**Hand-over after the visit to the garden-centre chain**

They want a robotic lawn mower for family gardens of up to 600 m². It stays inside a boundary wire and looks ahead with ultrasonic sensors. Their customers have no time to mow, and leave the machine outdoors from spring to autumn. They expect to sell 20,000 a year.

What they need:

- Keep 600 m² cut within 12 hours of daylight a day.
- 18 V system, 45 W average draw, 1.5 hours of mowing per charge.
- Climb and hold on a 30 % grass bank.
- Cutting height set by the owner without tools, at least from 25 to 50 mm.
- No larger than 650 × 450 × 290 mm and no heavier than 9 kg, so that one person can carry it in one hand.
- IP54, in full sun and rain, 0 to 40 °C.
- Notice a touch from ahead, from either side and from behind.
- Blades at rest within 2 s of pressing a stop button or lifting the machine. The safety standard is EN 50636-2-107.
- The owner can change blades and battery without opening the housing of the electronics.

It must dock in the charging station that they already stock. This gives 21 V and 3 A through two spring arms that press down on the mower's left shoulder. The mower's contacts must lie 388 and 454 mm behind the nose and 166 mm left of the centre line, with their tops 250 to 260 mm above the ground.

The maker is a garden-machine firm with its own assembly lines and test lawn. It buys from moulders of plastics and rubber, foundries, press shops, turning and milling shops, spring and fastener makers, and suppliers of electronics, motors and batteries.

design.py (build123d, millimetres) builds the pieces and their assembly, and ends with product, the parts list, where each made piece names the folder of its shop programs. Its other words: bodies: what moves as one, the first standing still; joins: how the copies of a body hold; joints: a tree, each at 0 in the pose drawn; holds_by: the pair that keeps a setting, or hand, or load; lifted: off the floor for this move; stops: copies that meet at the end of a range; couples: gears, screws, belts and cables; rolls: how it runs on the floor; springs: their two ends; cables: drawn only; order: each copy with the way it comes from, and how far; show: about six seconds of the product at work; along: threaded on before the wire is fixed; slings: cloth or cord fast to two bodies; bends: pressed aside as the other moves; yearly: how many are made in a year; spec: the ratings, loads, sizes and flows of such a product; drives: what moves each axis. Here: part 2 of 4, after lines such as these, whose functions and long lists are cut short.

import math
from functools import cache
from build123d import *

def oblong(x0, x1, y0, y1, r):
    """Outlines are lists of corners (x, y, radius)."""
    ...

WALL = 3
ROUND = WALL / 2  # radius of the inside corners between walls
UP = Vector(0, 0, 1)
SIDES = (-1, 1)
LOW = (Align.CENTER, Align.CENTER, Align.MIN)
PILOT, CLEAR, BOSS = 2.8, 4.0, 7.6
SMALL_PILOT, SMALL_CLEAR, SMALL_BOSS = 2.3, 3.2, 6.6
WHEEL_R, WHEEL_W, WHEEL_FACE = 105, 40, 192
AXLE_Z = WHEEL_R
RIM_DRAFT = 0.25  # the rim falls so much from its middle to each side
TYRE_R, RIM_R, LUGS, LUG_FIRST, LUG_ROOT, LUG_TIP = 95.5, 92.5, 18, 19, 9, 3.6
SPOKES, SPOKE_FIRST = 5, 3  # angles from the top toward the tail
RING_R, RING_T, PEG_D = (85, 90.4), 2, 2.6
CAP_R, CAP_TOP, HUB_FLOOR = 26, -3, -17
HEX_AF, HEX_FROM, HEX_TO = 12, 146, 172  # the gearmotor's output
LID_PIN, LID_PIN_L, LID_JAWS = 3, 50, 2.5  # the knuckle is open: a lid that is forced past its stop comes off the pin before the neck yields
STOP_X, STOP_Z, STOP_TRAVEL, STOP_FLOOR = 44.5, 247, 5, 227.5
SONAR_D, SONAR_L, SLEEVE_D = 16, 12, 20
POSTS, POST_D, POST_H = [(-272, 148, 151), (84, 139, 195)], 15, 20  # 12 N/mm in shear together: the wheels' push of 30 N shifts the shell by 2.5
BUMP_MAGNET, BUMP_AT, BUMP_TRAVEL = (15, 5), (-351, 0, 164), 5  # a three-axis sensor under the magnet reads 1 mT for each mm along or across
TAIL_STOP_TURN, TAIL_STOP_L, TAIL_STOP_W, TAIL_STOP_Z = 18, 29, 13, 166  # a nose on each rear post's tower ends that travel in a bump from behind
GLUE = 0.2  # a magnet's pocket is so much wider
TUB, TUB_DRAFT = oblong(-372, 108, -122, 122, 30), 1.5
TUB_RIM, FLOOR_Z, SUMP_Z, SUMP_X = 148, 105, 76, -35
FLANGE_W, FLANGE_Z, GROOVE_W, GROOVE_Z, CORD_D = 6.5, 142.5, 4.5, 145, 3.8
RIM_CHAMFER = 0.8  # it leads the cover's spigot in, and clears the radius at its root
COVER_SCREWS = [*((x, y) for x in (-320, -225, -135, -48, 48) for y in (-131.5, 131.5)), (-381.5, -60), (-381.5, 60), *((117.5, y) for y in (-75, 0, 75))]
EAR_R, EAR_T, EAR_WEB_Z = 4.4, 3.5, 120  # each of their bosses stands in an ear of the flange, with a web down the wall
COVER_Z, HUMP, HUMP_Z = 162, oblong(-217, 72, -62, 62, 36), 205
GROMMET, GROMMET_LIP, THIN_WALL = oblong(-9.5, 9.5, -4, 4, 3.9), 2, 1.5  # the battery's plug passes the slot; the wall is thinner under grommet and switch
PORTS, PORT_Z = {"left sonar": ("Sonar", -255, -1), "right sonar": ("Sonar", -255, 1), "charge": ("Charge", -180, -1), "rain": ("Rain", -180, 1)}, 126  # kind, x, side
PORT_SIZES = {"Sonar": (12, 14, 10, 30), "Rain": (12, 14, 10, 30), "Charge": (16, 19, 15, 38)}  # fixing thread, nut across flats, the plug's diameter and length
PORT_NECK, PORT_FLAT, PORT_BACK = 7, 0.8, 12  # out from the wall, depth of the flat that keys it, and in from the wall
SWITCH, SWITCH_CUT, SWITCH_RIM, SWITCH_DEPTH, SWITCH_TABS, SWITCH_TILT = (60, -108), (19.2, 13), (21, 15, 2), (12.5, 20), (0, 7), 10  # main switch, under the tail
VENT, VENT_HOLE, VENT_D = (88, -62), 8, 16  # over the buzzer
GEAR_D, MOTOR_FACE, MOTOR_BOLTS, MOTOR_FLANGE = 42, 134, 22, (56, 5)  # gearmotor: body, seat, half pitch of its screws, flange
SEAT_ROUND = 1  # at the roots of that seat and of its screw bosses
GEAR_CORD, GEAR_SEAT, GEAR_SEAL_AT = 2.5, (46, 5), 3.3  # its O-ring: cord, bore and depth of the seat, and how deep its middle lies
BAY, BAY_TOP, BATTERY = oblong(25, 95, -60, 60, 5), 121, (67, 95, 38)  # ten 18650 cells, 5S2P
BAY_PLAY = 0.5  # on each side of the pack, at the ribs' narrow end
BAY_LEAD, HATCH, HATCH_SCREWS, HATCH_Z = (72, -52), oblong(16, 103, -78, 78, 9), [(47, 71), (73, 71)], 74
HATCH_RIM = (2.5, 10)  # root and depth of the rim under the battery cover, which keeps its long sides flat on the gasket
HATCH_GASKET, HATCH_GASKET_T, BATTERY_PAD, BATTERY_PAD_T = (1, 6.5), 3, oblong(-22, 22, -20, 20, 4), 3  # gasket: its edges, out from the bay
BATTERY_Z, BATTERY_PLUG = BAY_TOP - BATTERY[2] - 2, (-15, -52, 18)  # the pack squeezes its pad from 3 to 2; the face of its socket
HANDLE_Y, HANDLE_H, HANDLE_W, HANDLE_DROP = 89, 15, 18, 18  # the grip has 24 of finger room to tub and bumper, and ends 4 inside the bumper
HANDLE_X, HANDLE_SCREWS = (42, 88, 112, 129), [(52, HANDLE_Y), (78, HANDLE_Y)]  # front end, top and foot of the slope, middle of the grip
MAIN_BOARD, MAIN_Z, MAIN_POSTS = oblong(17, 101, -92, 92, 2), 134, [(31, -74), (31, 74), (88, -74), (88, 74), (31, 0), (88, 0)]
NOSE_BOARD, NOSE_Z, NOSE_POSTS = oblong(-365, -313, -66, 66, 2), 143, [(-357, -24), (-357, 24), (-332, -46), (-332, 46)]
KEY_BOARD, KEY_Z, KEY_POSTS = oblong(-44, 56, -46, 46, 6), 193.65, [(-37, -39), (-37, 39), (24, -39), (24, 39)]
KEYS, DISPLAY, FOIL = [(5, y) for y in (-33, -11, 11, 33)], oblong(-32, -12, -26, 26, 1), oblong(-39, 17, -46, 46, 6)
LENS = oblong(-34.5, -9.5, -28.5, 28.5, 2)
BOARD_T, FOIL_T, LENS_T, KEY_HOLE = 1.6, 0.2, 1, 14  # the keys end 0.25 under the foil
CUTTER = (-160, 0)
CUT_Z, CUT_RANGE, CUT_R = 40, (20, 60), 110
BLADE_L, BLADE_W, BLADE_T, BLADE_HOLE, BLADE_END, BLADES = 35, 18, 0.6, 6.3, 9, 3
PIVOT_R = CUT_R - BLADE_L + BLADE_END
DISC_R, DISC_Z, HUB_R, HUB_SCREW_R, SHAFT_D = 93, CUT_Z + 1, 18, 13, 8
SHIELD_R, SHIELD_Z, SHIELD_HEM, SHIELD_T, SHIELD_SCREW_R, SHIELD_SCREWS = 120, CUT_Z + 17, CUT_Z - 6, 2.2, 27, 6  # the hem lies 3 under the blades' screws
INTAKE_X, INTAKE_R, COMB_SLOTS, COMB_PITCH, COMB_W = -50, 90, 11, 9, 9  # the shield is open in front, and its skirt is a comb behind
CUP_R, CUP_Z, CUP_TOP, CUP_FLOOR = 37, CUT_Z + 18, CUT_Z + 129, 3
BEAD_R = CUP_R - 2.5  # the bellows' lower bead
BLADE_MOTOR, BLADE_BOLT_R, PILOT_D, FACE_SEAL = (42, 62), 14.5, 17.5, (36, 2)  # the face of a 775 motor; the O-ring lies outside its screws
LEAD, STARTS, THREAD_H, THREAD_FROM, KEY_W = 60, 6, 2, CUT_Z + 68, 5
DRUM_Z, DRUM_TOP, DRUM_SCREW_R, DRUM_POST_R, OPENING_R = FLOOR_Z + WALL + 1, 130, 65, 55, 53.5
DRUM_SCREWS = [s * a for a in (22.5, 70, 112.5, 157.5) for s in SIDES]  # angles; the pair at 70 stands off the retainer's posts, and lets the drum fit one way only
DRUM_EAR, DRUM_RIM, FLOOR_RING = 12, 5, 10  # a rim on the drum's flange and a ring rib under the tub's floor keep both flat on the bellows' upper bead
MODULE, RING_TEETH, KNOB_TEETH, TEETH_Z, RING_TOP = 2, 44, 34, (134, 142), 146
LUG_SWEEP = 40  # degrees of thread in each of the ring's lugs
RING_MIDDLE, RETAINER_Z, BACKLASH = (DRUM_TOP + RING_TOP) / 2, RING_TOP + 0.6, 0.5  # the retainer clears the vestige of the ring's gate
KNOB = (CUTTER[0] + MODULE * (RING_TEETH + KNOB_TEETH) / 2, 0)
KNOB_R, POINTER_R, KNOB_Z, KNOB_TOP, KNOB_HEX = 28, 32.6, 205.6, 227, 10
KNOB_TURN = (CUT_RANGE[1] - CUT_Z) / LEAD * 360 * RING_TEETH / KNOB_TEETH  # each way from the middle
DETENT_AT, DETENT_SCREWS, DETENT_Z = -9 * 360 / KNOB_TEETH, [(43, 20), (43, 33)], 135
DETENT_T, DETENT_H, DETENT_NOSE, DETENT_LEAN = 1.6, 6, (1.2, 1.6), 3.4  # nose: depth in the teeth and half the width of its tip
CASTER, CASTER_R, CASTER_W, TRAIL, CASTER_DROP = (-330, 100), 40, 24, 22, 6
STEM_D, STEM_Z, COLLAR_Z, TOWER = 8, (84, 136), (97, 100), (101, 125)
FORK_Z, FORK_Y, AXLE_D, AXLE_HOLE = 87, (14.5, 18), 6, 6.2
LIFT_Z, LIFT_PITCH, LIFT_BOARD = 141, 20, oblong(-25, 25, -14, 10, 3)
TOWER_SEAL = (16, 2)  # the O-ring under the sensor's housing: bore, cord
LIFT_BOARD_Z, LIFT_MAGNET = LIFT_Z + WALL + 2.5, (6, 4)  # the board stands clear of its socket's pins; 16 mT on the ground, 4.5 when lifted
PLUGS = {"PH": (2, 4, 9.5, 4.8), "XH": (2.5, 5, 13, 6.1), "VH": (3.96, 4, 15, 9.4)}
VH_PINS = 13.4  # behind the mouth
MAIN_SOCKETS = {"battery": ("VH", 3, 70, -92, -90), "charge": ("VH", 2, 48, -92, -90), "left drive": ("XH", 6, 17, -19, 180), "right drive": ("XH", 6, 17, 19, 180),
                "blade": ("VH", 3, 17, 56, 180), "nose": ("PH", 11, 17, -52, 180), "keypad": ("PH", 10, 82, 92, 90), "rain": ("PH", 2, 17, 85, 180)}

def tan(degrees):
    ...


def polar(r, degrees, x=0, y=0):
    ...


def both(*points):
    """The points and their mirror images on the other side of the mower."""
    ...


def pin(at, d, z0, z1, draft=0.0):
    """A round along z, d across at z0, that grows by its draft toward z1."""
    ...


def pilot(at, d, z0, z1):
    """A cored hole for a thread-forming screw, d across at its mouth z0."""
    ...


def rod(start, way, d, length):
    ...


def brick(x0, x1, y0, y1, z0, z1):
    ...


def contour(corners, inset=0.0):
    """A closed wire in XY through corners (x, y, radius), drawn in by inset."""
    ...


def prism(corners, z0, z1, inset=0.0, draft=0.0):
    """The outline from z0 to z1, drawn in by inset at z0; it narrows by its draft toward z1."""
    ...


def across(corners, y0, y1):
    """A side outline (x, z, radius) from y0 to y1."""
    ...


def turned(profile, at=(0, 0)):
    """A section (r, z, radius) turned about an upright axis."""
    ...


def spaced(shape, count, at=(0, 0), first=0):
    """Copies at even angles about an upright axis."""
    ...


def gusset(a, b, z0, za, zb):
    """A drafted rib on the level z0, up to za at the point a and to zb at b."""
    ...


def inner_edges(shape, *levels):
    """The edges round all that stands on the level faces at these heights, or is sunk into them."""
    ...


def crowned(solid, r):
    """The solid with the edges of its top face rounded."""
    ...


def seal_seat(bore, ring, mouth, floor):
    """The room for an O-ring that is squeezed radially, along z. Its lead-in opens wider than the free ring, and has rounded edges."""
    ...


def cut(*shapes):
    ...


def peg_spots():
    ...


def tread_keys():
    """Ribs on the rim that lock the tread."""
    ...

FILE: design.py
def make_tread():
    """Two staggered rows of lugs, moulded over the wheel."""
    middle, first = -WHEEL_W / 2, SPOKE_FIRST - LUG_FIRST
    lug = [(TYRE_R - 1.5, -LUG_ROOT / 2 - 0.4), (WHEEL_R, -LUG_TIP / 2, 1.2), (WHEEL_R, LUG_TIP / 2, 1.2), (TYRE_R - 1.5, LUG_ROOT / 2 + 0.4)]
    with BuildPart() as tread:
        add(turned([(RIM_R - RIM_DRAFT, 0), (TYRE_R - 0.3, 0), (TYRE_R, middle), (TYRE_R - 0.3, -WHEEL_W), (RIM_R - RIM_DRAFT, -WHEEL_W), (RIM_R, middle)]))
        add([*spaced(prism(lug, middle, 0, 0, 0.7), LUGS, first=first), *spaced(prism(lug, middle, -WHEEL_W, 0, 0.7), LUGS, first=first + 180 / LUGS)])
        cut(*tread_keys())
    return tread.part


def make_wheel_ring():
    with BuildPart() as ring:
        add(turned([(RING_R[0], -RING_T), (RING_R[1], -RING_T), (RING_R[1], 0.3, 0.8), (RING_R[0], 0.3, 0.8)]))
        add([pin(p, PEG_D, -RING_T - WALL, -RING_T) for p in peg_spots()])
    return ring.part


def make_hub_cap():
    r = CAP_R
    with BuildPart() as cap:
        add(turned([(0, CAP_TOP), (r - 4, CAP_TOP, 2), (r, -7.5), (r - 0.1, -12), (r + 0.6, -12.5), (r + 0.6, -13), (r - 0.3, HUB_FLOOR), (r - 1.6, HUB_FLOOR), (r - 1.9, -8.2), (r - 4.9, CAP_TOP - 2), (0, CAP_TOP - 2)]))
        cut(brick(r, r + 1, -r, r, HUB_FLOOR, -11))  # a flat on the bead keeps the gate's vestige off the wheel
    return cap.part


# ---------------------------------------------------------------- sealed chassis

def around(r, count, first=0, at=CUTTER):
    return [polar(r, first + 360 * k / count, *at) for k in range(count)]


def drum_screws(at=CUTTER):
    return [polar(DRUM_SCREW_R, angle, *at) for angle in DRUM_SCREWS]


def lift_posts():
    return both(*((CASTER[0] + s * LIFT_PITCH, CASTER[1]) for s in SIDES))


def detent_frame():
    return Pos(*KNOB) * Rot(0, 0, DETENT_AT)


def pedestals():
    """x, y and top of the hollow posts under boards and sensor housings."""
    return [*((*p, MAIN_Z) for p in MAIN_POSTS if p[1]), *((*p, NOSE_Z) for p in NOSE_POSTS), *((*p, LIFT_Z) for p in lift_posts())]


def motor_bolts():
    return [(s * MOTOR_BOLTS, AXLE_Z + t * MOTOR_BOLTS) for s in SIDES for t in SIDES]


def tub_form(depth):
    """The tub as a solid block, drawn in by depth from its outside."""
    d = depth
    with BuildPart() as form:
        add(prism(TUB, TUB_RIM + 4 * d, SUMP_Z + d, d - 4 * d * tan(TUB_DRAFT), TUB_DRAFT))
        cut(across([(-400, 60), (SUMP_X + 1.5 + d, 60), (SUMP_X + d, FLOOR_Z + d, 3 + d), (-400, FLOOR_Z + d)], -140, 140))
        # all round the underside, and along the foot of its step
        low = [e for e in form.edges() if e.bounding_box().max.Z < FLOOR_Z + d + 1]
        fillet([e for e in low if abs(e.center().Y) > 1 or abs(e.center().X - SUMP_X) > 10 or e.center().Z < SUMP_Z + d + 1], ROUND + WALL - d)
        cut(crowned(prism(BAY, SUMP_Z - 1, BAY_TOP + d, -0.8 - d, 1), ROUND + d))
        cut(*(pin(p, 6 + 1.8 * d, p[2] - 12 + d, SUMP_Z - 1, 1.5) for p in pedestals()))
        cut(pin(KNOB, 14 - 2 * (WALL - d), TEETH_Z[0] + 8 + d, FLOOR_Z - 1, 0.7))
        if d == WALL:  # the feet of bay and posts; outside, the bay's mouth stays flat for its gasket
            fillet(inner_edges(form, SUMP_Z + d, FLOOR_Z + d), ROUND)
        cut(*(pin(p, PILOT + 2 * d, SUMP_Z + 11.5 + d, SUMP_Z - 1, 0.7 * bool(d)) for p in both(*HATCH_SCREWS, *HANDLE_SCREWS)))
        add([pin(p, PILOT + 2 * (WALL - d), DRUM_Z - 14.5 + d, FLOOR_Z + 3, 0.7 * (d < WALL)) for p in drum_screws()])
    return form.part


def motor_pad():
    """The right gearmotor's seat on the outside of the wall."""
    wall, (bore, depth) = TUB[2][1] - WALL, GEAR_SEAT
    seat = [rod((0, wall, AXLE_Z), (0, 1, 0), GEAR_D + 8.5, MOTOR_FACE - wall), *(rod((x, wall, z), (0, 1, 0), BOSS, MOTOR_FACE - wall) for x, z in motor_bolts())]
    webs = [Pos(0, 0, AXLE_Z) * Rot(0, 45 + 90 * k, 0) * brick(GEAR_D / 2 + 3.5, MOTOR_BOLTS * 1.35, wall, MOTOR_FACE, -1, 1) for k in range(4)]
    holes = [rod((0, wall - 6, AXLE_Z), (0, 1, 0), GEAR_D + 0.5, 30), Pos(0, MOTOR_FACE, AXLE_Z) * Rot(-90, 0, 0) * seal_seat(bore, GEAR_D + 2 * GEAR_CORD, 0, -depth),
             *(rod((x, MOTOR_FACE - 12, z), (0, 1, 0), PILOT, 13) for x, z in motor_bolts())]
    return seat, webs, holes


def bay_ribs():
    """They centre the pack, and slope at the bay's mouth to lead it in."""
    x, (a, b) = (BAY[0][0] + BAY[1][0]) / 2, (size / 2 + BAY_PLAY for size in BATTERY[:2])
    ribs = [oblong(x + a, BAY[1][0] + 1.7, y - 1.1, y + 1.1, 0) for y in (-25, 25)] + [oblong(x + dx - 1.1, x + dx + 1.1, b, BAY[2][1] + 1.7, 0) for dx in (-26, 26)]
    lead_in = prism(oblong(x - a, x + a, -b, b, 0), BAY_TOP - 24, BAY_TOP - 34, 0, -30)
    return [rib.cut(lead_in) for corners in ribs for rib in spaced(prism(corners, BAY_TOP + 1, BAY_TOP - 33, 0, 0.55), 2, (x, 0))]


def screw_ear(p):
    """What ties a cover screw's boss to flange and wall."""
    out = (0 if p[0] > 0 else 180) if abs(p[1]) < TUB[2][1] else math.copysign(90, p[1])
    ear = prism([(-4, -10), (EAR_R, -EAR_R, 3), (EAR_R, EAR_R, 3), (-4, 10)], FLANGE_Z, FLANGE_Z + EAR_T, 0, 1)
    web = gusset((-11, 0), (-2.5, 0), -FLANGE_Z - 1, -EAR_WEB_Z, 13 - TUB_RIM).mirror(Plane.XY)
    return [Pos(*p) * Rot(0, 0, out) * shape for shape in (ear, web)]


def wall_y():
    """The outside of the tub's side walls at the sockets."""
    return TUB[2][1] - (TUB_RIM - PORT_Z) * tan(TUB_DRAFT)


def port_holes(reach=2):
    """Each has a flat that keeps its socket from turning."""
    def hole(d):
        return pin((0, 0), d + 0.4, -WALL - 2, reach) & brick(-d, d / 2 - PORT_FLAT + 0.1, -d, d, -10, reach)
    return [Pos(x, s * wall_y(), PORT_Z) * Rot(-90 * s, 0, 0) * hole(PORT_SIZES[kind][0]) for kind, x, s in PORTS.values()]


def grommet_seat(z0, grow=0.0):
    return Pos(*BAY_LEAD) * prism(GROMMET, z0, BAY_TOP + WALL + 1, -GROMMET_LIP - 1 - grow)


def switch_hole(z0, longer=0.0, grow=0.0):
    a, b = SWITCH_CUT[0] / 2 + longer, SWITCH_CUT[1] / 2
    return Pos(*SWITCH) * prism(oblong(-a, a, -b, b, 0), z0, SUMP_Z + WALL + 1, -grow)


def make_tub():
    seat, webs, bores = motor_pad()
    both_walls = lambda shapes: [*shapes, *(s.mirror(Plane.XZ) for s in shapes)]
    inside = FLOOR_Z + WALL
    with BuildPart() as tub:
        add(tub_form(0))
        add(prism(TUB, FLANGE_Z, TUB_RIM, -FLANGE_W, 1))
        fillet(inner_edges(tub, FLANGE_Z), ROUND)
        add([turned([(0, TUB_RIM - 14), (BOSS / 2 - 0.1, TUB_RIM - 14), (BOSS / 2 + 0.1, FLANGE_Z), (BOSS / 2, TUB_RIM), (0, TUB_RIM)], p) for p in COVER_SCREWS])
        add([shape for p in COVER_SCREWS for shape in screw_ear(p)])
        for shapes in (seat[:1], seat[1:]):  # the gearmotors' seats, then their screw bosses, run into the wall with a radius
            add(both_walls(shapes))
            fillet([e for e in tub.edges(Select.NEW) if abs(e.center().Y) > TUB[2][1] - WALL], SEAT_ROUND)
        add(both_walls(webs))
        cut(tub_form(WALL))
        chamfer(inner_edges(tub, TUB_RIM), RIM_CHAMFER)
        cut(prism(TUB, GROOVE_Z, TUB_RIM, -GROOVE_W).cut(prism(TUB, GROOVE_Z, TUB_RIM)))
        cut(*(pilot(p, PILOT, TUB_RIM, TUB_RIM - 11.5) for p in COVER_SCREWS), *both_walls(bores))
        cut(pin(CUTTER, 2 * OPENING_R, FLOOR_Z - 1, inside + 1), Pos(*BAY_LEAD) * prism(GROMMET, BAY_TOP - 1, BAY_TOP + WALL), grommet_seat(BAY_TOP + THIN_WALL))
        cut(*port_holes(), switch_hole(SUMP_Z - 1), switch_hole(SUMP_Z + THIN_WALL, 2.5))
        # bosses for boards, sensor housings and the detent; a shoulder for the knob's gear
        detent = [tuple((detent_frame() * Pos(*p)).position) for p in DETENT_SCREWS]
        bosses = [*((*p, p[2] - 10.5) for p in pedestals()), *((*p, MAIN_Z, BAY_TOP + 1.5) for p in MAIN_POSTS if not p[1]), *((*p[:2], DETENT_Z, inside - 1) for p in detent)]
        add([pin(p, SMALL_BOSS, p[2], p[3], 0.6) for p in bosses])
        cut(*(pilot(p, SMALL_PILOT, p[2], max(p[3] + 0.5, p[2] - 22)) for p in bosses))
        add([rib.translate((*KNOB, 0)) for rib in spaced(prism(oblong(6.2, 9.5, -0.9, 0.9, 0), TEETH_Z[0], inside - 1, 0, -0.6), 4, first=45)])
        add(bay_ribs())
        # caster towers, ribbed against a kerb
        add([turned([(0, TOWER[0]), (8.4, TOWER[0]), (8.6, inside), (8.4, 119.8), (8, 119.8), (7.9, TOWER[1]), (0, TOWER[1])], p) for p in both(CASTER)])
        add([rib.translate((*p, 0)) for p in both(CASTER) for reach, count, first in ((15.2, 2, 0), (19.5, 2, 90), (22, 4, 45))
             for rib in spaced(prism(oblong(7, reach, -0.8, 0.8, 0), 116.3, inside - 1, 0, -0.7), count, first=first)])
        cut(*(pin(p, BUSH_OD, TOWER[0], TOWER[1]) for p in both(CASTER)))
        # ribs across the floor, and the ring that joins the drum's bosses under it
        ribs = [prism(oblong(x - 0.7, x + 0.7, -123, 123, 0), inside + 7, inside - 1, 0, -0.7) for x in (-290, -240)] + [prism(oblong(-290, SUMP_X - 3, y - 0.7, y + 0.7, 0), inside + 7, inside - 1, 0, -0.7) for y in (-84, 84)]
        add([rib & prism(TUB, TUB_RIM, SUMP_Z, 1.2, TUB_DRAFT) for rib in ribs])
        r, low = DRUM_SCREW_R - 2.8, FLOOR_Z - FLOOR_RING
        add(turned([(r - 0.9, FLOOR_Z + 1), (r + 0.9, FLOOR_Z + 1), (r + 0.75, low), (r - 0.75, low)], CUTTER))
    return tub.part


def make_gasket():
    """Drawn free: the cover squeezes it from 3.8 to 3."""
    path = contour(TUB, -GROOVE_W / 2).translate((0, 0, GROOVE_Z + CORD_D / 2))
    first = path.edges()[0]
    with BuildPart() as gasket:
        with BuildSketch(Plane(first @ 0, x_dir=UP, z_dir=first % 0)):
            Circle(CORD_D / 2)
        sweep(path=path)
    return gasket.part


def cover_form(depth):
    """The cover's dome and hump as a solid block, drawn in by depth from their outside."""
    d = depth
    with BuildPart() as form:
        add(prism(TUB, TUB_RIM - 4 - d, COVER_Z - d, WALL + 0.4 + d, 2))
        fillet(form.faces().sort_by(Axis.Z)[-1].edges(), ROUND + WALL - d)
        add(prism(HUMP, COVER_Z - 5, HUMP_Z - d, d, 2))
        fillet(form.faces().sort_by(Axis.Z)[-1].edges(), ROUND + WALL - d)
        fillet(inner_edges(form, COVER_Z - d), ROUND + d)
    return form.part


def post_towers(depth):
    return [pin(p, 18.5 - 2 * depth, TUB_RIM + 1 - depth, p[2] - depth, -1) for p in both(POSTS[1])]


def bump_stop():
    """A wall, open to the front, that ends the shell's travel at the tube of its magnet."""
    r, top = (BUMP_MAGNET[0] + GLUE) / 2 + 1.4 + BUMP_TRAVEL, BUMP_AT[2] + 5
    wall = turned([(r - 0.1, COVER_Z - 1), (r + 2.4, COVER_Z - 1), (r + 2.2, top), (r + 0.1, top)])
    return Pos(*BUMP_AT[:2]) * (wall & prism(oblong(-6, 30, -30, 30, 0), COVER_Z - 1, top, 0, 2))


def tail_stops(depth):
    """Hollow noses on the towers, square to the rear bumper's shelf. It lands on them before its ends or the wheel arches reach the lugs."""
    nose = prism(oblong(0, TAIL_STOP_L, -TAIL_STOP_W / 2, TAIL_STOP_W / 2, 3), TUB_RIM - depth, TAIL_STOP_Z - depth, depth, 1)
    return [Pos(x, y) * Rot(0, 0, math.copysign(TAIL_STOP_TURN, y)) * nose for x, y, _ in both(POSTS[1])]


def make_cover():
    top, (front, rear) = TUB_RIM + WALL, POSTS
    slack = (360 - 2 * KNOB_TURN) / 2 - 7  # half the angle of the knob's stop; its pointer takes 14 degrees
    with BuildPart() as cover:
        add([cover_form(0), prism(TUB, TUB_RIM, top, -FLANGE_W), *(pin(p, 11, TUB_RIM, top) for p in COVER_SCREWS)])
        fillet(inner_edges(cover, TUB_RIM, top), ROUND)
        add([prism([(p[0] - 22, s * 124), (p[0] + 22, s * 124), (p[0] + 8, s * (p[1] + 9), 7), (p[0] - 8, s * (p[1] + 9), 7)], TUB_RIM, top) for p in POSTS[:1] for s in SIDES])
        add([prism([(p[0] - 24, s * 121), (p[0] + 12, s * 112), (p[0] + 12, s * (p[1] + 10.5), 9), (p[0] - 10, s * (p[1] + 10.5), 9)], TUB_RIM, top) for p in POSTS[1:] for s in SIDES])
        add([gusset((front[0] + t * 14, s * 116), (front[0] + t * 9.3, s * (front[1] + 1)), top - 1, COVER_Z - 1.5, top + 1) for s in SIDES for t in SIDES])
        add([gusset((rear[0], s * rear[1]), (x, s * 113), top - 1, rear[2] - 8, COVER_Z - 1.5) for s in SIDES for x in (rear[0], rear[0] - 24)])
        add([*post_towers(0), *tail_stops(0), bump_stop(), pin(KNOB, 22.5, HUMP_Z - 1, HUMP_Z + 4, -1)])
        cut(cover_form(WALL), *post_towers(2.2), *tail_stops(2.2))
        cut(*(pin(p, CLEAR, TUB_RIM, top) for p in COVER_SCREWS), *(pin(p, 4.5, p[2] - 4, p[2]) for p in both(front, rear)))
        cut(pin(KNOB, 15.4, HUMP_Z - 4, HUMP_Z + 5), pin(KNOB, 18.2, HUMP_Z + 1.2, HUMP_Z + 5))
        cut(pin(VENT, VENT_HOLE, COVER_Z - 4, COVER_Z))
        # keypad: window, holes for the keys and bosses for the board
        cut(prism(DISPLAY, HUMP_Z - 4, HUMP_Z), prism(LENS, HUMP_Z - LENS_T, HUMP_Z, -0.15), *(pin(p, KEY_HOLE, HUMP_Z - 4, HUMP_Z) for p in KEYS))
        add([pin(p, SMALL_BOSS, KEY_Z + BOARD_T, HUMP_Z - 2, 0.7) for p in KEY_POSTS])
        cut(*(pin(p, SMALL_PILOT, KEY_Z + BOARD_T, HUMP_Z - 1.2) for p in KEY_POSTS))
        # the knob's stop, and a tick for every 5 mm of height
        add(Pos(*KNOB) * Rot(0, 0, -slack) * Solid.revolve(Face(Plane.XZ * contour(oblong(KNOB_R + 1.2, POINTER_R, HUMP_Z - 1, HUMP_Z + 3, 0))), 2 * slack, Axis.Z))
        cut(*(Pos(*KNOB) * Rot(0, 0, 180 + KNOB_TURN * k / 4) * brick(POINTER_R + 1, POINTER_R + (7 if k % 2 == 0 else 4), -0.6, 0.6, HUMP_Z - 0.4, HUMP_Z) for k in range(-4, 5)))
    return cover.part


def make_foil():
    """The overlay that seals the keys and the edge of the display's lens."""
    with BuildPart() as foil:
        add(prism(FOIL, 0, FOIL_T))
        cut(prism(DISPLAY, 0, FOIL_T))
    return foil.part


def make_lens():
    with BuildPart() as lens:
        add(prism(LENS, 0, LENS_T))
    return lens.part


def hatch_tray(depth):
    """The part of the battery cover that rises into the bay and carries the pack."""
    low = HATCH_Z - 1 - (depth + HATCH_RIM[1] if depth else 0)  # its room runs on through the rim
    return prism(BAY, low, BATTERY_Z - depth, 0.4 + depth - (HATCH_RIM[1] * tan(2) if depth else 0), 2)


def make_battery_cover():
    (root, deep), face = HATCH_RIM, HATCH_Z - WALL
    with BuildPart() as hatch:
        add([prism(HATCH, face, HATCH_Z), hatch_tray(0), *(pin(p, 8, HATCH_Z - 1, SUMP_Z) for p in both(*HATCH_SCREWS))])
        add(prism(BAY, face, face - deep, 0.4 + WALL - root, 1))
        fillet(inner_edges(hatch, face), ROUND)
        cut(hatch_tray(WALL), *(pin(p, CLEAR, HATCH_Z - WALL, SUMP_Z) for p in both(*HATCH_SCREWS)))
    return hatch.part


def make_battery_gasket():
    """Closed-cell foam, drawn free: the cover squeezes it from 3 to 2."""
    with BuildPart() as gasket:
        add(prism(BAY, 0, HATCH_GASKET_T, -HATCH_GASKET[1]))
        cut(prism(BAY, 0, HATCH_GASKET_T, -HATCH_GASKET[0]))
    return gasket.part


def make_battery_pad():
    with BuildPart() as pad:
        add(prism(BATTERY_PAD, 0, BATTERY_PAD_T))
    return pad.part


def handle_form(depth):
    """The handle as a solid bar with a round top, drawn in by depth: two legs that slope down and turn into the grip."""
    (front, knee, foot, grip), half, low = HANDLE_X, HANDLE_W / 2, -HANDLE_H - 2 * depth
    bar = Face(Plane.YZ * contour([(-half, low), (half, low), (half - 0.6, 0, 5), (0.6 - half, 0, 5)], depth))
    at, turn = lambda x, z: Pos(x, HANDLE_Y, z) * bar, Axis((foot, HANDLE_Y - grip + foot, 0), -UP)
    end = at(foot, SUMP_Z - HANDLE_DROP)
    leg = Solid.extrude(at(front - 2, SUMP_Z), (knee - front + 2, 0, 0)) & prism(oblong(front, grip, 0, 120, 0), SUMP_Z - HANDLE_H - 4, SUMP_Z + 1, depth, 2)
    side = [leg, Solid.extrude(at(knee, SUMP_Z), (foot - knee, 0, -HANDLE_DROP)), Solid.revolve(end, 90, turn)]
    with BuildPart() as form:
        add([*side, *(shape.mirror(Plane.XZ) for shape in side), Solid.extrude(end.rotate(turn, 90), (0, -2 * turn.position.Y, 0))])
    return form.part


def make_handle():
    with BuildPart() as handle:
        add(handle_form(0))
        cut(handle_form(WALL))
        cut(*(pin(p, CLEAR, SUMP_Z - 4, SUMP_Z) for p in both(*HANDLE_SCREWS)))
    return handle.part


# ---------------------------------------------------------------- height unit; each piece lies about its own axis

def helical(section, start, sweep_angle, z):
    """A section (r, height above z) swept along the thread's helix from the angle start."""
    wire = Plane.XZ * contour(section)
    return Solid.make_loft([Pos(0, 0, z + LEAD * sweep_angle * k / 6 / 360) * Rot(0, 0, start + sweep_angle * k / 6) * wire for k in range(7)])


def thread_half(r):
    """Half the height of the cup's thread at radius r; its flanks lean 30 degrees."""
    return 1.2 + (CUP_R + THREAD_H - r) * tan(30)


def ring_lugs(section):
    """The ring's lugs lie midway between the cup's threads."""
    return spaced(helical(section, 30 - LUG_SWEEP / 2, LUG_SWEEP, RING_MIDDLE - LEAD * LUG_SWEEP / 720), STARTS)


def shield_screws():
    return around(SHIELD_SCREW_R, SHIELD_SCREWS, at=(0, 0))


def cup_room(depth=0.0):
    return pin((0, 0), 2 * (CUP_R - 2 + depth), CUP_TOP + 1, CUP_Z + CUP_FLOOR - depth, -0.5).cut(*(pin(p, BOSS - 2 * depth, CUP_Z + 12 - depth, CUP_Z - 2, 0.7) for p in shield_screws()))


def make_cup():
    crest, pitch, gap = CUP_R + THREAD_H, LEAD / STARTS, math.degrees((KEY_W / 2 + 0.2) / CUP_R)
    teeth = [(r, pitch * k + s * thread_half(r)) for k in range(-6, 5) for s in SIDES for r in (CUP_R + 0.1, crest)[::-s]]
    comb, band = [(CUP_R - 0.5, teeth[0][1]), *teeth[1:-1], (CUP_R - 0.5, teeth[-1][1])], brick(-50, 50, -50, 50, THREAD_FROM, CUP_TOP)
    threads = [helical(comb, a, 90 - 2 * gap, RING_MIDDLE + (pitch / 2 + LEAD * (a - 30) / 360) % pitch) & band for a in (90 * q + gap for q in range(4))]
    with BuildPart() as cup:
        add(pin((0, 0), 2 * CUP_R, CUP_Z, CUP_TOP))
        add(threads)
        # under the thread, pairs of ribs carry on the channels for the drum's keys
        add([rib for s in SIDES for rib in spaced(brick(CUP_R - 1, crest - 0.4, s * (KEY_W / 2 + 0.2), s * (KEY_W / 2 + 2.2), CUP_Z + 16, THREAD_FROM - 2), 4)])
        add([pin(p, BOSS, SHIELD_Z, CUP_Z + 1) for p in shield_screws()])
        cut(cup_room())
        cut(*(pilot(p, PILOT, SHIELD_Z, SHIELD_Z + 11.4) for p in shield_screws()))
        cut(pin((0, 0), PILOT_D + 0.2, CUP_Z, CUP_Z + 4), turned(oblong(FACE_SEAL[0] / 2 - 0.1, FACE_SEAL[0] / 2 + 2.5, CUP_Z + CUP_FLOOR - 0.75 * FACE_SEAL[1], CUP_Z + 4, 0)), *(pin(p, 4.5, CUP_Z, CUP_Z + 4) for p in around(BLADE_BOLT_R, 4, 45, (0, 0))))
    return cup.part


def make_drum():
    bore, top, edge = CUP_R + THREAD_H + 0.3, DRUM_Z + WALL, OPENING_R + 7
    key = oblong(CUP_R + 0.15, bore + 1.5, -KEY_W / 2, KEY_W / 2, 0)
    posts, ears = around(DRUM_POST_R, 3, 60, (0, 0)), drum_screws((0, 0))
    with BuildPart() as drum:
        add(turned([(bore + 0.15, DRUM_Z - 12), (bore + 2.3, DRUM_Z - 12), (bore + 2.5, DRUM_Z, ROUND), (edge, DRUM_Z), (edge, top), (edge - 0.1, top + DRUM_RIM), (edge - 1.9, top + DRUM_RIM), (edge - 2, top, 1), (bore + 2.7, top, ROUND), (bore + 2.4, DRUM_TOP), (bore + 0.2, DRUM_TOP), (bore, DRUM_Z + 1)]))
        add([*spaced(prism(key, DRUM_Z + 1, DRUM_TOP, 0, 0.55), 4), *spaced(prism(key, DRUM_Z + 1, DRUM_Z - 12, 0, 0.55), 4)])
        add([*(pin(p, DRUM_EAR, DRUM_Z, top) for p in ears), *(pin(p, 8, FLOOR_Z + WALL, top) for p in ears), *(pin(p, BOSS, DRUM_TOP + 2, top - 1, 0.6) for p in posts)])
        add([Rot(0, 0, angle) * across([(bore + 2, top - 1), (edge - 1, top - 1), (edge - 1, top + DRUM_RIM - 0.5), (bore + 2, top + 9)], -0.8, 0.8) for angle in DRUM_SCREWS])
        cut(*(pin(p, CLEAR, FLOOR_Z, top) for p in ears), *(pilot(p, PILOT, DRUM_TOP + 2, top) for p in posts))
    return drum.part


def gear(teeth, first, z0, z1):
    """Involute teeth of 20 degrees with half the pair's backlash; one points to the angle first."""
    pitch = MODULE * teeth / 2
    base, involute = pitch * math.cos(math.radians(20)), lambda a: math.tan(a) - a
    half = lambda r: math.degrees((math.pi * MODULE / 2 - BACKLASH / 2) / 2 / pitch + involute(math.radians(20)) - involute(math.acos(min(base / r, 1))))
    radii = (pitch - 1.25 * MODULE, pitch, pitch + MODULE)
    flanks = [[Vector(*polar(r, first + 360 * k / teeth + s * half(r)), z0) for r in radii[::-s]] for k in range(teeth) for s in SIDES]
    edges = [e for a, b in zip(flanks, flanks[1:] + flanks[:1]) for e in (Edge.make_three_point_arc(*a), Edge.make_line(a[-1], b[0]))]
    return Solid.extrude(Face(Wire(edges)), (0, 0, z1 - z0))


def make_height_ring():
    bore, outer = CUP_R + THREAD_H + 0.3, MODULE * (RING_TEETH / 2 - 1.25) - 0.2
    with BuildPart() as ring:
        add([*(pin((0, 0), 2 * outer, face, end, -1.5) for face, end in zip(TEETH_Z, (DRUM_TOP, RING_TOP))), gear(RING_TEETH, 0, *TEETH_Z)])
        cut(*(pin((0, 0), 2 * bore, RING_MIDDLE, end, 0.6) for end in (DRUM_TOP, RING_TOP)))
        add(ring_lugs([(r, s * (LEAD / STARTS / 2 - thread_half(r) - 0.25)) for s in SIDES for r in (bore + 0.3, CUP_R + 0.35)[::s]]))
    return ring.part


def retainer_cups(depth):
    return [pin(p, 11.6 - 2 * depth, DRUM_TOP + 2 + 1.25 * depth, RETAINER_Z + WALL + depth, 1.5) for p in around(DRUM_POST_R, 3, 60, (0, 0))]


def make_retainer():
    r, z = MODULE * (RING_TEETH / 2 - 1.25), RETAINER_Z
    with BuildPart() as retainer:
        add(turned([(r - 2, z), (r, z), (r + 0.05, z - 3), (r + 2.2, z - 3), (r + 2.3, z), (r + 7, z), (r + 7, z + WALL), (r - 2, z + WALL)]))
        add([*spaced(prism([(r + 4, -13), (DRUM_POST_R + 8, -7, 5), (DRUM_POST_R + 8, 7, 5), (r + 4, 13)], z, z + WALL), 3, first=60), *retainer_cups(0)])
        cut(*retainer_cups(2), *(pin(p, CLEAR, DRUM_TOP, z) for p in around(DRUM_POST_R, 3, 60, (0, 0))))
    return retainer.part


def hexagon(af):
    return [polar(af / 2 / math.cos(math.pi / 6), 60 * k) for k in range(6)]


def pinion_room(depth=0.0):
    return turned([(0, TEETH_Z[0] - 1), (7.3 + depth, TEETH_Z[0] - 1), (6.7 + depth, HUMP_Z - 5.5 + depth), (5 + depth, HUMP_Z - 5.5 + depth), (4.9 + depth, HUMP_Z + 2 + depth), (0, HUMP_Z + 2 + depth)])


def make_pinion():
    (low, high), root = TEETH_Z, MODULE * (KNOB_TEETH / 2 - 1.25)
    with BuildPart() as pinion:
        add(gear(KNOB_TEETH, 180 / KNOB_TEETH, low, high))
        cut(turned([(9.5, low), (root - 2.2, low), (root - 2.4, high - WALL, 1), (9.7, high - WALL, 1)]))
        add(turned([(0, high), (9.6, high), (9, HUMP_Z - WALL - 0.8), (7.55, HUMP_Z - WALL - 0.8), (7.48, HUMP_Z + 4.5), (0, HUMP_Z + 4.5)]))
        add(prism(hexagon(KNOB_HEX), HUMP_Z + 4.5, KNOB_TOP - 6, 0, 0.5))
        cut(pinion_room(), pilot((0, 0), PILOT, KNOB_TOP - 6, HUMP_Z + 4.5))
    return pinion.part

def make_knob():
    r, hub = KNOB_R, HUMP_Z + 4.5
    with BuildPart() as knob:
        add(turned([(r - 3.2, KNOB_Z), (r - 1, KNOB_Z), (r - 1.5, KNOB_TOP, 2), (5.5, KNOB_TOP), (5, KNOB_TOP - 3.5), (0, KNOB_TOP - 3.5), (0, hub), (8.2, hub), (8.4, KNOB_TOP - WALL), (r - 3.6, KNOB_TOP - WALL, 1)]))
        add([pin(p, 2.8, KNOB_Z, KNOB_TOP - 3, -1.2) for p in around(r - 1.4, 24, at=(0, 0))])
        add(Rot(0, 0, 173) * Solid.revolve(Face(Plane.XZ * contour(oblong(r - 2, POINTER_R, KNOB_Z, KNOB_Z + 2.5, 0))), 14, Axis.Z))
        cut(prism(hexagon(KNOB_HEX + 0.2), hub, KNOB_TOP - 6, 0, 0.5), pin((0, 0), CLEAR, hub, KNOB_TOP))
    return knob.part


def make_detent():
    """A leaf whose nose clicks between the tips of the knob gear's teeth; it lies about that gear's axis.
    The nose's flanks slope 45 degrees, and the leaf leans across the line of the teeth's push, so that the push bends it neither in nor out."""
    (x, near), (_, far), tip, (deep, half) = *DETENT_SCREWS, MODULE * (KNOB_TEETH / 2 + 1), DETENT_NOSE
    face, root, wide, plate = tip + 1, tip + 1 - DETENT_LEAN, half + deep + 1, near - 4.5
    leaf = [(root + DETENT_T, near), (root + DETENT_T, plate), (face + DETENT_T, wide), (face + DETENT_T, half), (face + 0.4, 0.6 * half), (face + 0.4, -wide),
            (face, -wide), (tip - deep, -half, 0.5), (tip - deep, half, 0.5), (face, wide), (root, plate), (root, near)]
    with BuildPart() as detent:
        add([prism(leaf, DETENT_Z, DETENT_Z + DETENT_H, 0, 0.6), prism([(root, plate), (x + 4.5, plate, 2), (x + 4.5, far + 4.5, 2), (root, far + 4.5, 2)], DETENT_Z, DETENT_Z + DETENT_T)])
        cut(*(pin(p, SMALL_CLEAR, DETENT_Z, DETENT_Z + 3) for p in DETENT_SCREWS))
    return detent.part


def bellows_line():
    """The middle of its wall, from the lip under the cup to the flange under the drum."""
    low, high, inner, outer = SHIELD_Z + 0.5, DRUM_Z - 0.5, 43.5, 52
    folds = [((outer, inner)[k % 2], low + (high - low) * (k + 1) / 9) for k in range(8)]
    return [(SHIELD_SCREW_R + 5, low), (41, low), *folds, (OPENING_R - 2, high), (OPENING_R + 6, high)]


def make_bellows():
    """Wall 1. Each flange has a bead, drawn free: drum and shield squeeze it from 1.35 to 1."""
    line = [Vector(p) for p in bellows_line()]
    normals = [UP.cross(b - a).normalized() for a, b in zip(line, line[1:])]
    mitres = [(a + b) / (1 + a.dot(b)) for a, b in zip(normals[:1] + normals, normals + normals[-1:])]
    bends = [0, *(math.copysign(1, a.cross(b).Z) for a, b in zip(normals, normals[1:])), 0]
    sides = [[(*tuple(p + m * (s * 0.5))[:2], abs(bend) * (1.2 - 0.5 * s * bend)) for p, m, bend in zip(line, mitres, bends)] for s in SIDES]
    with BuildPart() as bellows:
        add(turned(sides[0] + sides[1][::-1]))
        add([turned([(r - 0.9, z - 0.2), (r + 0.9, z - 0.2), (r + 0.35, z + 0.35), (r - 0.35, z + 0.35)]) for r, z in ((BEAD_R, CUP_Z), (OPENING_R + 3, DRUM_Z))])
    return bellows.part


def shield_form(depth):
    d, hem = depth, SHIELD_HEM
    return turned([(0, hem - d), (SHIELD_R - d, hem - d), (SHIELD_R - 1 - d, SHIELD_Z - 4 - d, 7 - d), (60, SHIELD_Z - d), (0, SHIELD_Z - d)])


def shield_openings():
    """The intake, where standing grass meets the blades, and the comb's slots, which let clippings out and no finger in."""
    low, high, half = SHIELD_HEM - 14, SHIELD_Z + 40, COMB_W / 2
    intake = across([(-220, low), (INTAKE_X + 22, low), (INTAKE_X, SHIELD_Z - 7), (INTAKE_X - 3, high), (-220, high)], -220, 220).cut(pin((0, 0), 2 * INTAKE_R - 3.5, low, high, 3))
    slot = Plane.YZ * prism([(-half - 1, low), (half + 1, low), (half - 0.8, CUT_Z + 5, 2), (0.8 - half, CUT_Z + 5, 2)], SHIELD_R - 8, 220)
    return [intake, *(Rot(0, 0, COMB_PITCH * (k - (COMB_SLOTS - 1) / 2)) * slot for k in range(COMB_SLOTS))]


def make_shield():
    hole, roof, low = HUB_R + 3, SHIELD_Z - 1, SHIELD_Z - SHIELD_T - 4.5
    with BuildPart() as shield:
        add(shield_form(0))
        cut(shield_form(SHIELD_T))
        # two rings and a rib on each side of every screw keep the roof flat against the bellows' bead
        add([turned([(r - 0.8, roof), (r + 0.8, roof), (r + 0.7, low), (r - 0.7, low)]) for r in (hole + 0.8, BEAD_R)])
        add(spaced(prism(oblong(hole + 0.8, BEAD_R, -0.8, 0.8, 0), roof, low, 0, 1), 2 * SHIELD_SCREWS, first=90 / SHIELD_SCREWS))
        add(spaced(across([(56, SHIELD_Z - 1), (56, SHIELD_Z + 1), (SHIELD_R - 10, SHIELD_Z - 1.5), (SHIELD_R - 10, SHIELD_Z - 4.5)], -0.8, 0.8), 12, first=15))
        cut(pin((0, 0), 2 * hole, roof, CUP_Z), turned([(0, low), (hole + 0.1, low), (hole, roof), (0, roof)]), *(pin(p, CLEAR, CUT_Z, CUP_Z) for p in shield_screws()))
        cut(*shield_openings())
    return shield.part


# ---------------------------------------------------------------- cutter

def make_disc():
    top, pivots = DISC_Z + WALL, around(PIVOT_R, BLADES, at=(0, 0))
    with BuildPart() as disc:
        add(turned([(7.05, DISC_Z), (DISC_R, DISC_Z), (DISC_R - 0.1, top + 3), (DISC_R - 2, top + 3), (DISC_R - 2.1, top), (7.05, top)]))
        add([pin(p, 10, top - 1, DISC_Z + 8.5, -1) for p in pivots])
        add(spaced(brick(HUB_R + 3, DISC_R - 1, -0.8, 0.8, top - 1, top + 3), 2 * BLADES))
        cut(*(pin(p, 5, DISC_Z, DISC_Z + 7) for p in pivots), *(pin(p, 4.5, DISC_Z, top) for p in around(HUB_SCREW_R, 3, 60, (0, 0))))
    return disc.part


HUB_Z = DISC_Z + WALL
HUB_STEPS = [(14, -2), (2 * HUB_R, 6), (18, 13)]  # diameter and end of pilot, flange and neck, from the face that the disc lies on
HUB_SET_Z, HUB_CHAMFER = 9.6, 0.5


def make_hub():
    (pilot, low), (flange, mid), (neck, high), c = *HUB_STEPS, HUB_CHAMFER
    with BuildPart() as hub:
        add(turned([(0, low), (pilot / 2 - c, low), (pilot / 2, low + c), (pilot / 2, 0), (flange / 2, 0), (flange / 2, mid - c), (flange / 2 - c, mid), (neck / 2, mid), (neck / 2, high - c), (neck / 2 - c, high), (0, high)]))
        cut(pin((0, 0), SHAFT_D, low, high), pin((0, 0), SHAFT_D + 2 * c, high, high - 1, -45), *(pin(p, 4, 0, mid) for p in around(HUB_SCREW_R, 3, 60, (0, 0))), rod((0, 0, HUB_SET_Z), (1, 0, 0), 4, neck))
    return hub.part


BLADE_BEVEL = 20


def make_blade():
    """Both long edges cut, and either hole takes the screw."""
    with BuildPart() as blade:
        with BuildSketch():
            RectangleRounded(BLADE_L, BLADE_W, 0.5)
            with Locations(*((s * (BLADE_L / 2 - BLADE_END), 0) for s in SIDES)):
                Circle(BLADE_HOLE / 2, mode=Mode.SUBTRACT)
        extrude(amount=BLADE_T)
        cut(*(Plane.YZ * prism([(s * BLADE_W / 2, 0), (s * BLADE_W / 2, 1), (s * (BLADE_W / 2 - 1 / tan(BLADE_BEVEL)), 1)], -BLADE_L, BLADE_L) for s in SIDES))
    return blade.part


BLADE_SCREW = [(0, 6), (2, 6), (2, 0), (3, 0), (3, -1), (4.8, -1), (4.8, -3.8, 1), (0, -3.8)]  # M4 with a shoulder; z = 0 seats on the insert
BLADE_SOCKET, BLADE_RELIEF = (3, -3.8, -1.8), (3, 1)


def make_blade_screw():
    with BuildPart() as part:
        add(turned(BLADE_SCREW))
        cut(prism(hexagon(BLADE_SOCKET[0]), *BLADE_SOCKET[1:]), turned(oblong(BLADE_RELIEF[0] / 2, 3, 0, BLADE_RELIEF[1], 0)))
    return part.part


# ---------------------------------------------------------------- casters; the stem is the z axis

def make_fork():
    inner, outer = FORK_Y
    side = [(-11, FORK_Z), (TRAIL + 13, FORK_Z), (TRAIL + 10, CASTER_R - 9, 9), (TRAIL - 8, CASTER_R - 9, 9), (-10.5, FORK_Z - 8, 6)]
    front = [(-outer, FORK_Z), (outer, FORK_Z), (outer - 0.55, 30), (inner + 0.4, 30), (inner - 0.15, FORK_Z - 3.4, 1.5), (0.15 - inner, FORK_Z - 3.4, 1.5), (-inner - 0.4, 30), (0.55 - outer, 30)]
    with BuildPart() as fork:
        add(across(side, -outer, outer) & Plane.YZ * prism(front, -20, 50))
        add([pin((0, 0), 15, COLLAR_Z[0], FORK_Z - 1, 1), pin((0, 0), 13, STEM_Z[0] - 2, FORK_Z - 1, 2)])
        add([Rot(0, 0, a) * across([(6, FORK_Z - 1), (TRAIL, FORK_Z - 1), (TRAIL, FORK_Z + 1), (6, COLLAR_Z[0] - 3)], -1, 1) for a in (-30, 30)])
        cut(make_stem(), rod((TRAIL, -25, CASTER_R), (0, 1, 0), AXLE_HOLE, 50))
    return fork.part


STEM_R, COLLAR_R = STEM_D / 2 - 0.1, 6.5  # 0.2 of play in the bushes, so that the caster drops by its own weight
STEM_GROOVE, STEM_GROOVE_D, STEM_GROOVE_W = TOWER[1] + 1 + CASTER_DROP, 7, 0.95  # DIN 6799


def make_stem():
    r, (low, high), (under_collar, over_collar) = STEM_R, STEM_Z, COLLAR_Z
    with BuildPart() as stem:
        add(turned([(0, low), (r - 0.5, low), (STEM_D / 2, low + 1), (STEM_D / 2, under_collar), (COLLAR_R, under_collar, 0.5), (COLLAR_R, over_collar, 0.5), (r, over_collar), (r, high - 0.5), (r - 0.3, high), (0, high)]))
        cut(turned(oblong(STEM_GROOVE_D / 2, STEM_D, STEM_GROOVE, STEM_GROOVE + STEM_GROOVE_W, 0)))
    return stem.part


def make_caster_wheel():
    r, w, bore = CASTER_R, CASTER_W / 2, AXLE_D / 2 + 0.15
    half = [(bore + 0.14, w + 2), (bore + 3, w + 2), (bore + 3.3, 1.5, 1), (r - 3.6, 1.5, 1), (r - 3.3, w), (r - 0.5, w, 2)]
    with BuildPart() as wheel:
        add(turned([(bore, 0), *half, (r, 0), *((p[0], -p[1], *p[2:]) for p in half[::-1])]))
    return wheel.part


AXLE_GROOVE, AXLE_GROOVE_D, AXLE_GROOVE_W, AXLE_HEAD = 2 * FORK_Y[1] - 0.6, 5, 0.75, (10, 2)  # DIN 6799
AXLE_L = AXLE_GROOVE + 3


def make_caster_axle():
    """The underside of the head is z = 0."""
    r, end, (head, high) = AXLE_D / 2, AXLE_L, AXLE_HEAD
    with BuildPart() as axle:
        add(turned([(0, -high), (head / 2, -high, 0.5), (head / 2, 0), (r, 0), (r, end - 0.5), (r - 0.3, end), (0, end)]))
        cut(turned(oblong(AXLE_GROOVE_D / 2, AXLE_D, AXLE_GROOVE, AXLE_GROOVE + AXLE_GROOVE_W, 0)))
    return axle.part


def make_lift_housing():
    """It seals the top of a caster's tower and carries the lift sensor over the stem's magnet."""
    mouth, r = 117, 1.2
    with BuildPart() as housing:
        add([prism(LIFT_BOARD, LIFT_Z, LIFT_Z + WALL, -1.5), pin((0, 0), 26.4, LIFT_Z, LIFT_Z + WALL), pin((0, 0), 22.8, mouth, LIFT_Z + 1, 0.6)])
        fillet(inner_edges(housing, LIFT_Z), r)
        add([pin((s * LIFT_PITCH, 0), SMALL_BOSS, LIFT_BOARD_Z, LIFT_Z + 1, 1) for s in SIDES])
        cut(crowned(pin((0, 0), 19.1, mouth, LIFT_Z + 0.5, -0.6), r), seal_seat(19, TOWER_SEAL[0] + 2 * TOWER_SEAL[1], mouth, mouth + 3))
        cut(*(pin((s * LIFT_PITCH, 0), SMALL_CLEAR, LIFT_Z, LIFT_BOARD_Z) for s in SIDES))
    return housing.part


def make_sonar_sleeve():
    """Drawn free: transducer and horn squeeze its wall from 2.15 to 1.8."""
    r = SONAR_D / 2 - 0.1
    with BuildPart() as sleeve:
        add(turned([(r, 0), (SLEEVE_D / 2 + 0.05, 0), (SLEEVE_D / 2 + 0.05, SONAR_L + 1.2), (r - 2, SONAR_L + 1.2), (r - 2, SONAR_L), (r, SONAR_L)]))
    return sleeve.part


SPRING_D, SPRING_WIRE, SPRING_L, SPRING_FREE = 10.4, 0.7, STOP_Z - 2.2 - STOP_FLOOR, 23


def make_stop_spring():
    with BuildPart() as spring:
        Cylinder(SPRING_D / 2, SPRING_L, align=LOW)
        Cylinder(SPRING_D / 2 - SPRING_WIRE, SPRING_L, align=LOW, mode=Mode.SUBTRACT)
    return spring.part


# ---------------------------------------------------------------- bare circuit boards

def board(corners, holes):
    with BuildPart() as plate:
        add(prism(corners, 0, BOARD_T))
        cut(*(pin(p, SMALL_CLEAR, 0, BOARD_T) for p in holes))
    return plate.part


def make_main_board():
    """The VH sockets have pins in holes of 1.7."""
    pins = [polar(PLUGS[series][0] * (k - (ways - 1) / 2), turn + 90, *polar(-VH_PINS, turn, x, y)) for series, ways, x, y, turn in MAIN_SOCKETS.values() if series == "VH" for k in range(ways)]
    with BuildPart() as plate:
        add(board(MAIN_BOARD, MAIN_POSTS))
        cut(*(pin(p, 1.7, 0, BOARD_T) for p in pins))
    return plate.part


def make_boundary_board():
    return board(NOSE_BOARD, NOSE_POSTS)


def make_keypad_board():
    return board(KEY_BOARD, KEY_POSTS)


def make_lift_board():
    return board(LIFT_BOARD, [(s * LIFT_PITCH, 0) for s in SIDES])


# ---------------------------------------------------------------- bought parts

def revolved(*profile):
    with BuildPart() as part:
        add(turned(list(profile)))
    return part.part


def ring_of(bore, outside, z0, z1):
    return revolved(*oblong(bore / 2, outside / 2, z0, z1, 0))


def screw(d, length, head, high, crown, point, socket=0.0):
    """The shank points to -z. A cross recess, or a hexagon socket so wide."""
    with BuildPart() as part:
        add(turned([(0, -length), (point[0] / 2, -length), (d / 2, point[1] - length), (d / 2, 0), (head / 2, 0), (head / 2, high * (0.15 if socket else 0.5)), ((head + crown) / 4 + 0.3, high * 0.72), (crown / 2, high), (0, high)]))
        cut(*([prism(hexagon(socket), high * 0.35, high)] if socket else spaced(brick(-d * 0.45, d * 0.45, -0.4, 0.4, high * 0.45, high), 4)[:2]))
    return part.part


def tapping(d, length):
    return screw(d, length, 1.89 * d, 0.83 * d, 1.27 * d, (0.2 * d, 0.8 * d))


def button_screw(d, length):
    """ISO 7380."""
    return screw(d, length, 1.9 * d, 0.55 * d, 0.78 * d, (0.77 * d, 0.12 * d), {4: 2.5, 5: 3}[d])


def make_set_screw():
    with BuildPart() as part:
        add(turned([(0, -5), (1.55, -5), (2, -4.5), (2, 0), (0, 0)]))
        cut(prism(hexagon(2), -2, 0))
    return part.part


def make_nut():
    with BuildPart() as nut:
        add(prism(hexagon(7), 0, 3.2))
        cut(pin((0, 0), 4, 0, 3.2))
    return nut.part


def make_lock_nut():
    with BuildPart() as nut:
        add([prism(hexagon(7), 0, 3.2), pin((0, 0), 6.6, 3.2, 5, -15)])
        cut(pin((0, 0), 4, 0, 5))
    return nut.part


def e_clip(groove, outside, thick):
    """DIN 6799; it is open toward +x."""
    with BuildPart() as clip:
        add(pin((0, 0), outside, 0, thick))
        cut(pin((0, 0), groove, 0, thick), brick(0, outside, -0.42 * groove, 0.42 * groove, 0, thick))
    return clip.part


def o_ring(bore, cord):
    with BuildPart() as ring:
        Torus((bore + cord) / 2, cord / 2)
    return ring.part


def make_grommet():
    """It sits in a wall from z = 0 to THIN_WALL; its slit is left out."""
    with BuildPart() as grommet:
        add([prism(GROMMET, -1.8, 0, -GROMMET_LIP), prism(GROMMET, 0, THIN_WALL), prism(GROMMET, THIN_WALL, THIN_WALL + 1.8, -GROMMET_LIP)])
        cut(prism(GROMMET, -2, THIN_WALL + 2, 1.5))
    return grommet.part


def make_port(kind):
    """A round panel socket (IEC 61076-2) that is mounted from inside, with an O-ring in its flange; z = 0 is the wall's outside."""
    d, _, plug, _ = PORT_SIZES[kind]
    with BuildPart() as port:
        add(turned([(0, -PORT_BACK), (d / 2 - 1, -PORT_BACK), (d / 2 - 1, -WALL - 3), (d / 2 + 2.5, -WALL - 3), (d / 2 + 2.5, -WALL), (d / 2, -WALL), (d / 2, PORT_NECK - 0.5), (d / 2 - 0.5, PORT_NECK), (0, PORT_NECK)]))
        cut(brick(d / 2 - PORT_FLAT, d, -d, d, -WALL, PORT_NECK), pin((0, 0), plug - 3, 0, PORT_NECK))
    return port.part


def make_port_nut(kind):
    d, flats, _, _ = PORT_SIZES[kind]
    with BuildPart() as nut:
        add(prism(hexagon(flats), 0, 3))
        cut(pin((0, 0), d, 0, 3))
    return nut.part


def make_port_plug(kind):
    """Moulded on its lead; its seal grips in the socket. Pins and latch are left out."""
    _, _, d, length = PORT_SIZES[kind]
    nose, end = d / 2 - 1.48, PORT_NECK + length
    return revolved((0, 0.3), (nose - 0.5, 0.3), (nose, 0.8), (nose, PORT_NECK), (d / 2, PORT_NECK), (d / 2, end - 12), (3.2, end), (0, end))


def make_switch():
    """The rim's underside is z = 0. Its clear sealing boot is left out."""
    (a, b), (length, width, rim), (body, tabs) = (size / 2 for size in SWITCH_CUT), SWITCH_RIM, SWITCH_DEPTH
    with BuildPart() as housing:
        add([prism(oblong(-length / 2, length / 2, -width / 2, width / 2, 1), 0, rim), brick(0.15 - a, a - 0.15, 0.15 - b, b - 0.15, -body, 0)])
        add(spaced(across([(a - 0.2, -0.8), (a + 0.55, -3.1), (a - 0.2, -8)], -2.9, 2.9), 2))
        add([brick(x - 0.4, x + 0.4, -2.4, 2.4, -tabs, -body) for x in SWITCH_TABS])
        cut(brick(1.15 - a, a - 1.15, 0.85 - b, b - 0.85, -4.6, rim), rod((0, 0.4 - b, rim / 2), (0, 1, 0), 1.3, 2 * b - 0.8))
    return housing.part


def make_rocker():
    """About its pivot, level."""
    r, b = SWITCH_CUT[0] / 2 - 1.3, SWITCH_CUT[1] / 2
    with BuildPart() as rocker:
        add(rod((0, 1 - b, 0), (0, 1, 0), 2 * r, 2 * b - 2) & across([(0, 1.3), (r, 1.3 + r * tan(SWITCH_TILT)), (r, -2), (-r, -2), (-r, 1.3 + r * tan(SWITCH_TILT))], -b, b))
        add(rod((0, 0.45 - b, 0), (0, 1, 0), 1.2, 2 * b - 0.9))
    return rocker.part


def make_lid_pin():
    """The knurl at its far end bites into one cheek."""
    r, end = LID_PIN / 2, LID_PIN_L
    return revolved((0, 0), (r - 0.3, 0), (r, 0.3), (r, end - 3.6), (r + 0.04, end - 3.4), (r + 0.04, end - 0.3), (r - 0.3, end), (0, end))


BUSH_BORE = 8  # shaft diameter
BUSH_OD = 10  # housing bore; the bush is sold oversize for it, and has its bore once it is pressed in
BUSH_L = 10  # length in all, flange included
BUSH_FLANGE = 15  # flange diameter
BUSH_T = 1  # flange thickness
BUSH_CH = 0.8  # length of the lead-in outside


def make_bush_bush():
    with BuildPart() as bush:
        with Locations((0, 0, BUSH_T - BUSH_L)):
            Cylinder(BUSH_OD / 2, BUSH_L, align=(Align.CENTER, Align.CENTER, Align.MIN))
        chamfer(bush.edges().filter_by(GeomType.CIRCLE).sort_by(Axis.Z)[0], BUSH_CH, BUSH_CH * math.tan(math.radians(30)), reference=bush.faces().filter_by(GeomType.CYLINDER)[0])
        Cylinder(BUSH_FLANGE / 2, BUSH_T, align=(Align.CENTER, Align.CENTER, Align.MIN))
        Cylinder(BUSH_BORE / 2, 3 * BUSH_L, mode=Mode.SUBTRACT)
        rims = bush.edges().filter_by(GeomType.CIRCLE)
        chamfer(rims.group_by(Axis.Z)[-1].sort_by(SortBy.RADIUS)[0], 0.3 * BUSH_T)
        fillet(rims.group_by(Axis.Z)[-1].sort_by(SortBy.RADIUS)[-1], 0.2 * BUSH_T)
    return bush.part


TERMINAL_HOLE = 4.3  # hole in the ring
TERMINAL_B = 8  # ring's outer diameter
TERMINAL_T = 0.75  # ring thickness
TERMINAL_F = 7  # from the stud's axis to the sleeve
TERMINAL_H = 10  # sleeve length
TERMINAL_BARREL = 3.3  # barrel's outer diameter; its bore is BARREL - 2 T
TERMINAL_BARRELL = 4.8  # barrel length
TERMINAL_SLEEVE = 4.3  # sleeve diameter before crimping


def make_terminal_terminal():
    with BuildPart() as terminal:
        with BuildSketch():
            Circle(TERMINAL_B / 2)
            with Locations((TERMINAL_F / 2 - 0.1, 0)):
                Rectangle(TERMINAL_F - 0.2, 0.85 * TERMINAL_BARREL)  # the neck, which runs into the barrel
            Circle(TERMINAL_HOLE / 2, mode=Mode.SUBTRACT)
        extrude(amount=TERMINAL_T)
        with BuildSketch(Plane.YZ.offset(TERMINAL_F - 0.8)):
            with Locations((0, TERMINAL_BARREL / 2)):
                Circle(TERMINAL_BARREL / 2)
                Circle(TERMINAL_BARREL / 2 - TERMINAL_T, mode=Mode.SUBTRACT)
        extrude(amount=TERMINAL_BARRELL)
    return terminal.part


def make_terminal_sleeve():
    with BuildPart() as sleeve:
        with BuildSketch(Plane.YZ.offset(TERMINAL_F)):
            with Locations((0, TERMINAL_BARREL / 2)):
                Circle(TERMINAL_SLEEVE / 2)
                Circle(TERMINAL_BARREL / 2 + 0.03, mode=Mode.SUBTRACT)
        extrude(amount=TERMINAL_H)
        fillet(sleeve.edges().filter_by(GeomType.CIRCLE).group_by(Axis.X)[-1].sort_by(SortBy.RADIUS)[-1], 0.2)
    return sleeve.part


CLIP_D, CLIP_W, CLIP_T, CLIP_BEND = 4, 10, 1.2, 1  # the bundle that it grips, the band's width and thickness, the upper leg's bend
CLIP_HOLE, CLIP_HX, CLIP_END, CLIP_LEGS = 4.4, 10, 15, 2.6  # screw hole; from the bundle's axis to the screw and to the legs' end; over both legs


def make_lead_clip():
    """The lower leg lies on z = 0, and the leads run along y above x = 0."""
    r, b = (CLIP_D + CLIP_T) / 2, CLIP_BEND + CLIP_T / 2
    middle, upper = r + CLIP_T / 2, CLIP_LEGS - CLIP_T / 2
    fall = math.degrees(math.asin((middle - upper - b) / (r + b)))
    bend = polar(r + b, fall)[0]
    with BuildPart() as clip:
        with BuildLine(Plane.XZ) as path:
            Line((CLIP_END, CLIP_T / 2), (0, CLIP_T / 2))
            CenterArc((0, middle), r, -90, -270 - fall)
            CenterArc((bend, upper + b), b, 180 - fall, 90 + fall)
            Line((bend, upper), (CLIP_END, upper))
        with BuildSketch(Plane((CLIP_END, 0, CLIP_T / 2), x_dir=(0, 1, 0), z_dir=(-1, 0, 0))):
            Rectangle(CLIP_W, CLIP_T)
        sweep(path=path.line)
        cut(pin((CLIP_HX, 0), CLIP_HOLE, 0, CLIP_LEGS))
        fillet(clip.edges().filter_by(Axis.Z).group_by(Axis.X)[-1], 0.4 * CLIP_W)
    return clip.part


def make_gearmotor():
    """Brushed motor, 42 mm planetary gearbox and Hall encoder. z = 0 is the back of the flange, the output points to +z."""
    side, thick = MOTOR_FLANGE
    with BuildPart() as case:
        add(turned([(0, -124), (17, -124), (18, -123), (18, -112), (19, -112), (19, -55), (GEAR_D / 2 - 1, -55), (GEAR_D / 2, -54), (GEAR_D / 2, 0), (0, 0)]))
        add([prism(oblong(-side / 2, side / 2, -side / 2, side / 2, 6), 0, thick), pin((0, 0), 26, thick, 10)])
        cut(pin((0, 0), 15.1, -8, 10), *(pin((s * MOTOR_BOLTS, t * MOTOR_BOLTS), CLEAR, 0, thick) for s in SIDES for t in SIDES))
    return case.part


def make_gearmotor_output():
    start, end = HEX_FROM - MOTOR_FACE, HEX_TO - MOTOR_FACE
    with BuildPart() as shaft:
        add([pin((0, 0), 15, -8, start), prism(hexagon(HEX_AF), start, end) & turned([(0, start), (8, start), (8, end - 2), (6, end), (0, end)])])
        cut(pin((0, 0), 5, end - 12, end))
    return shaft.part
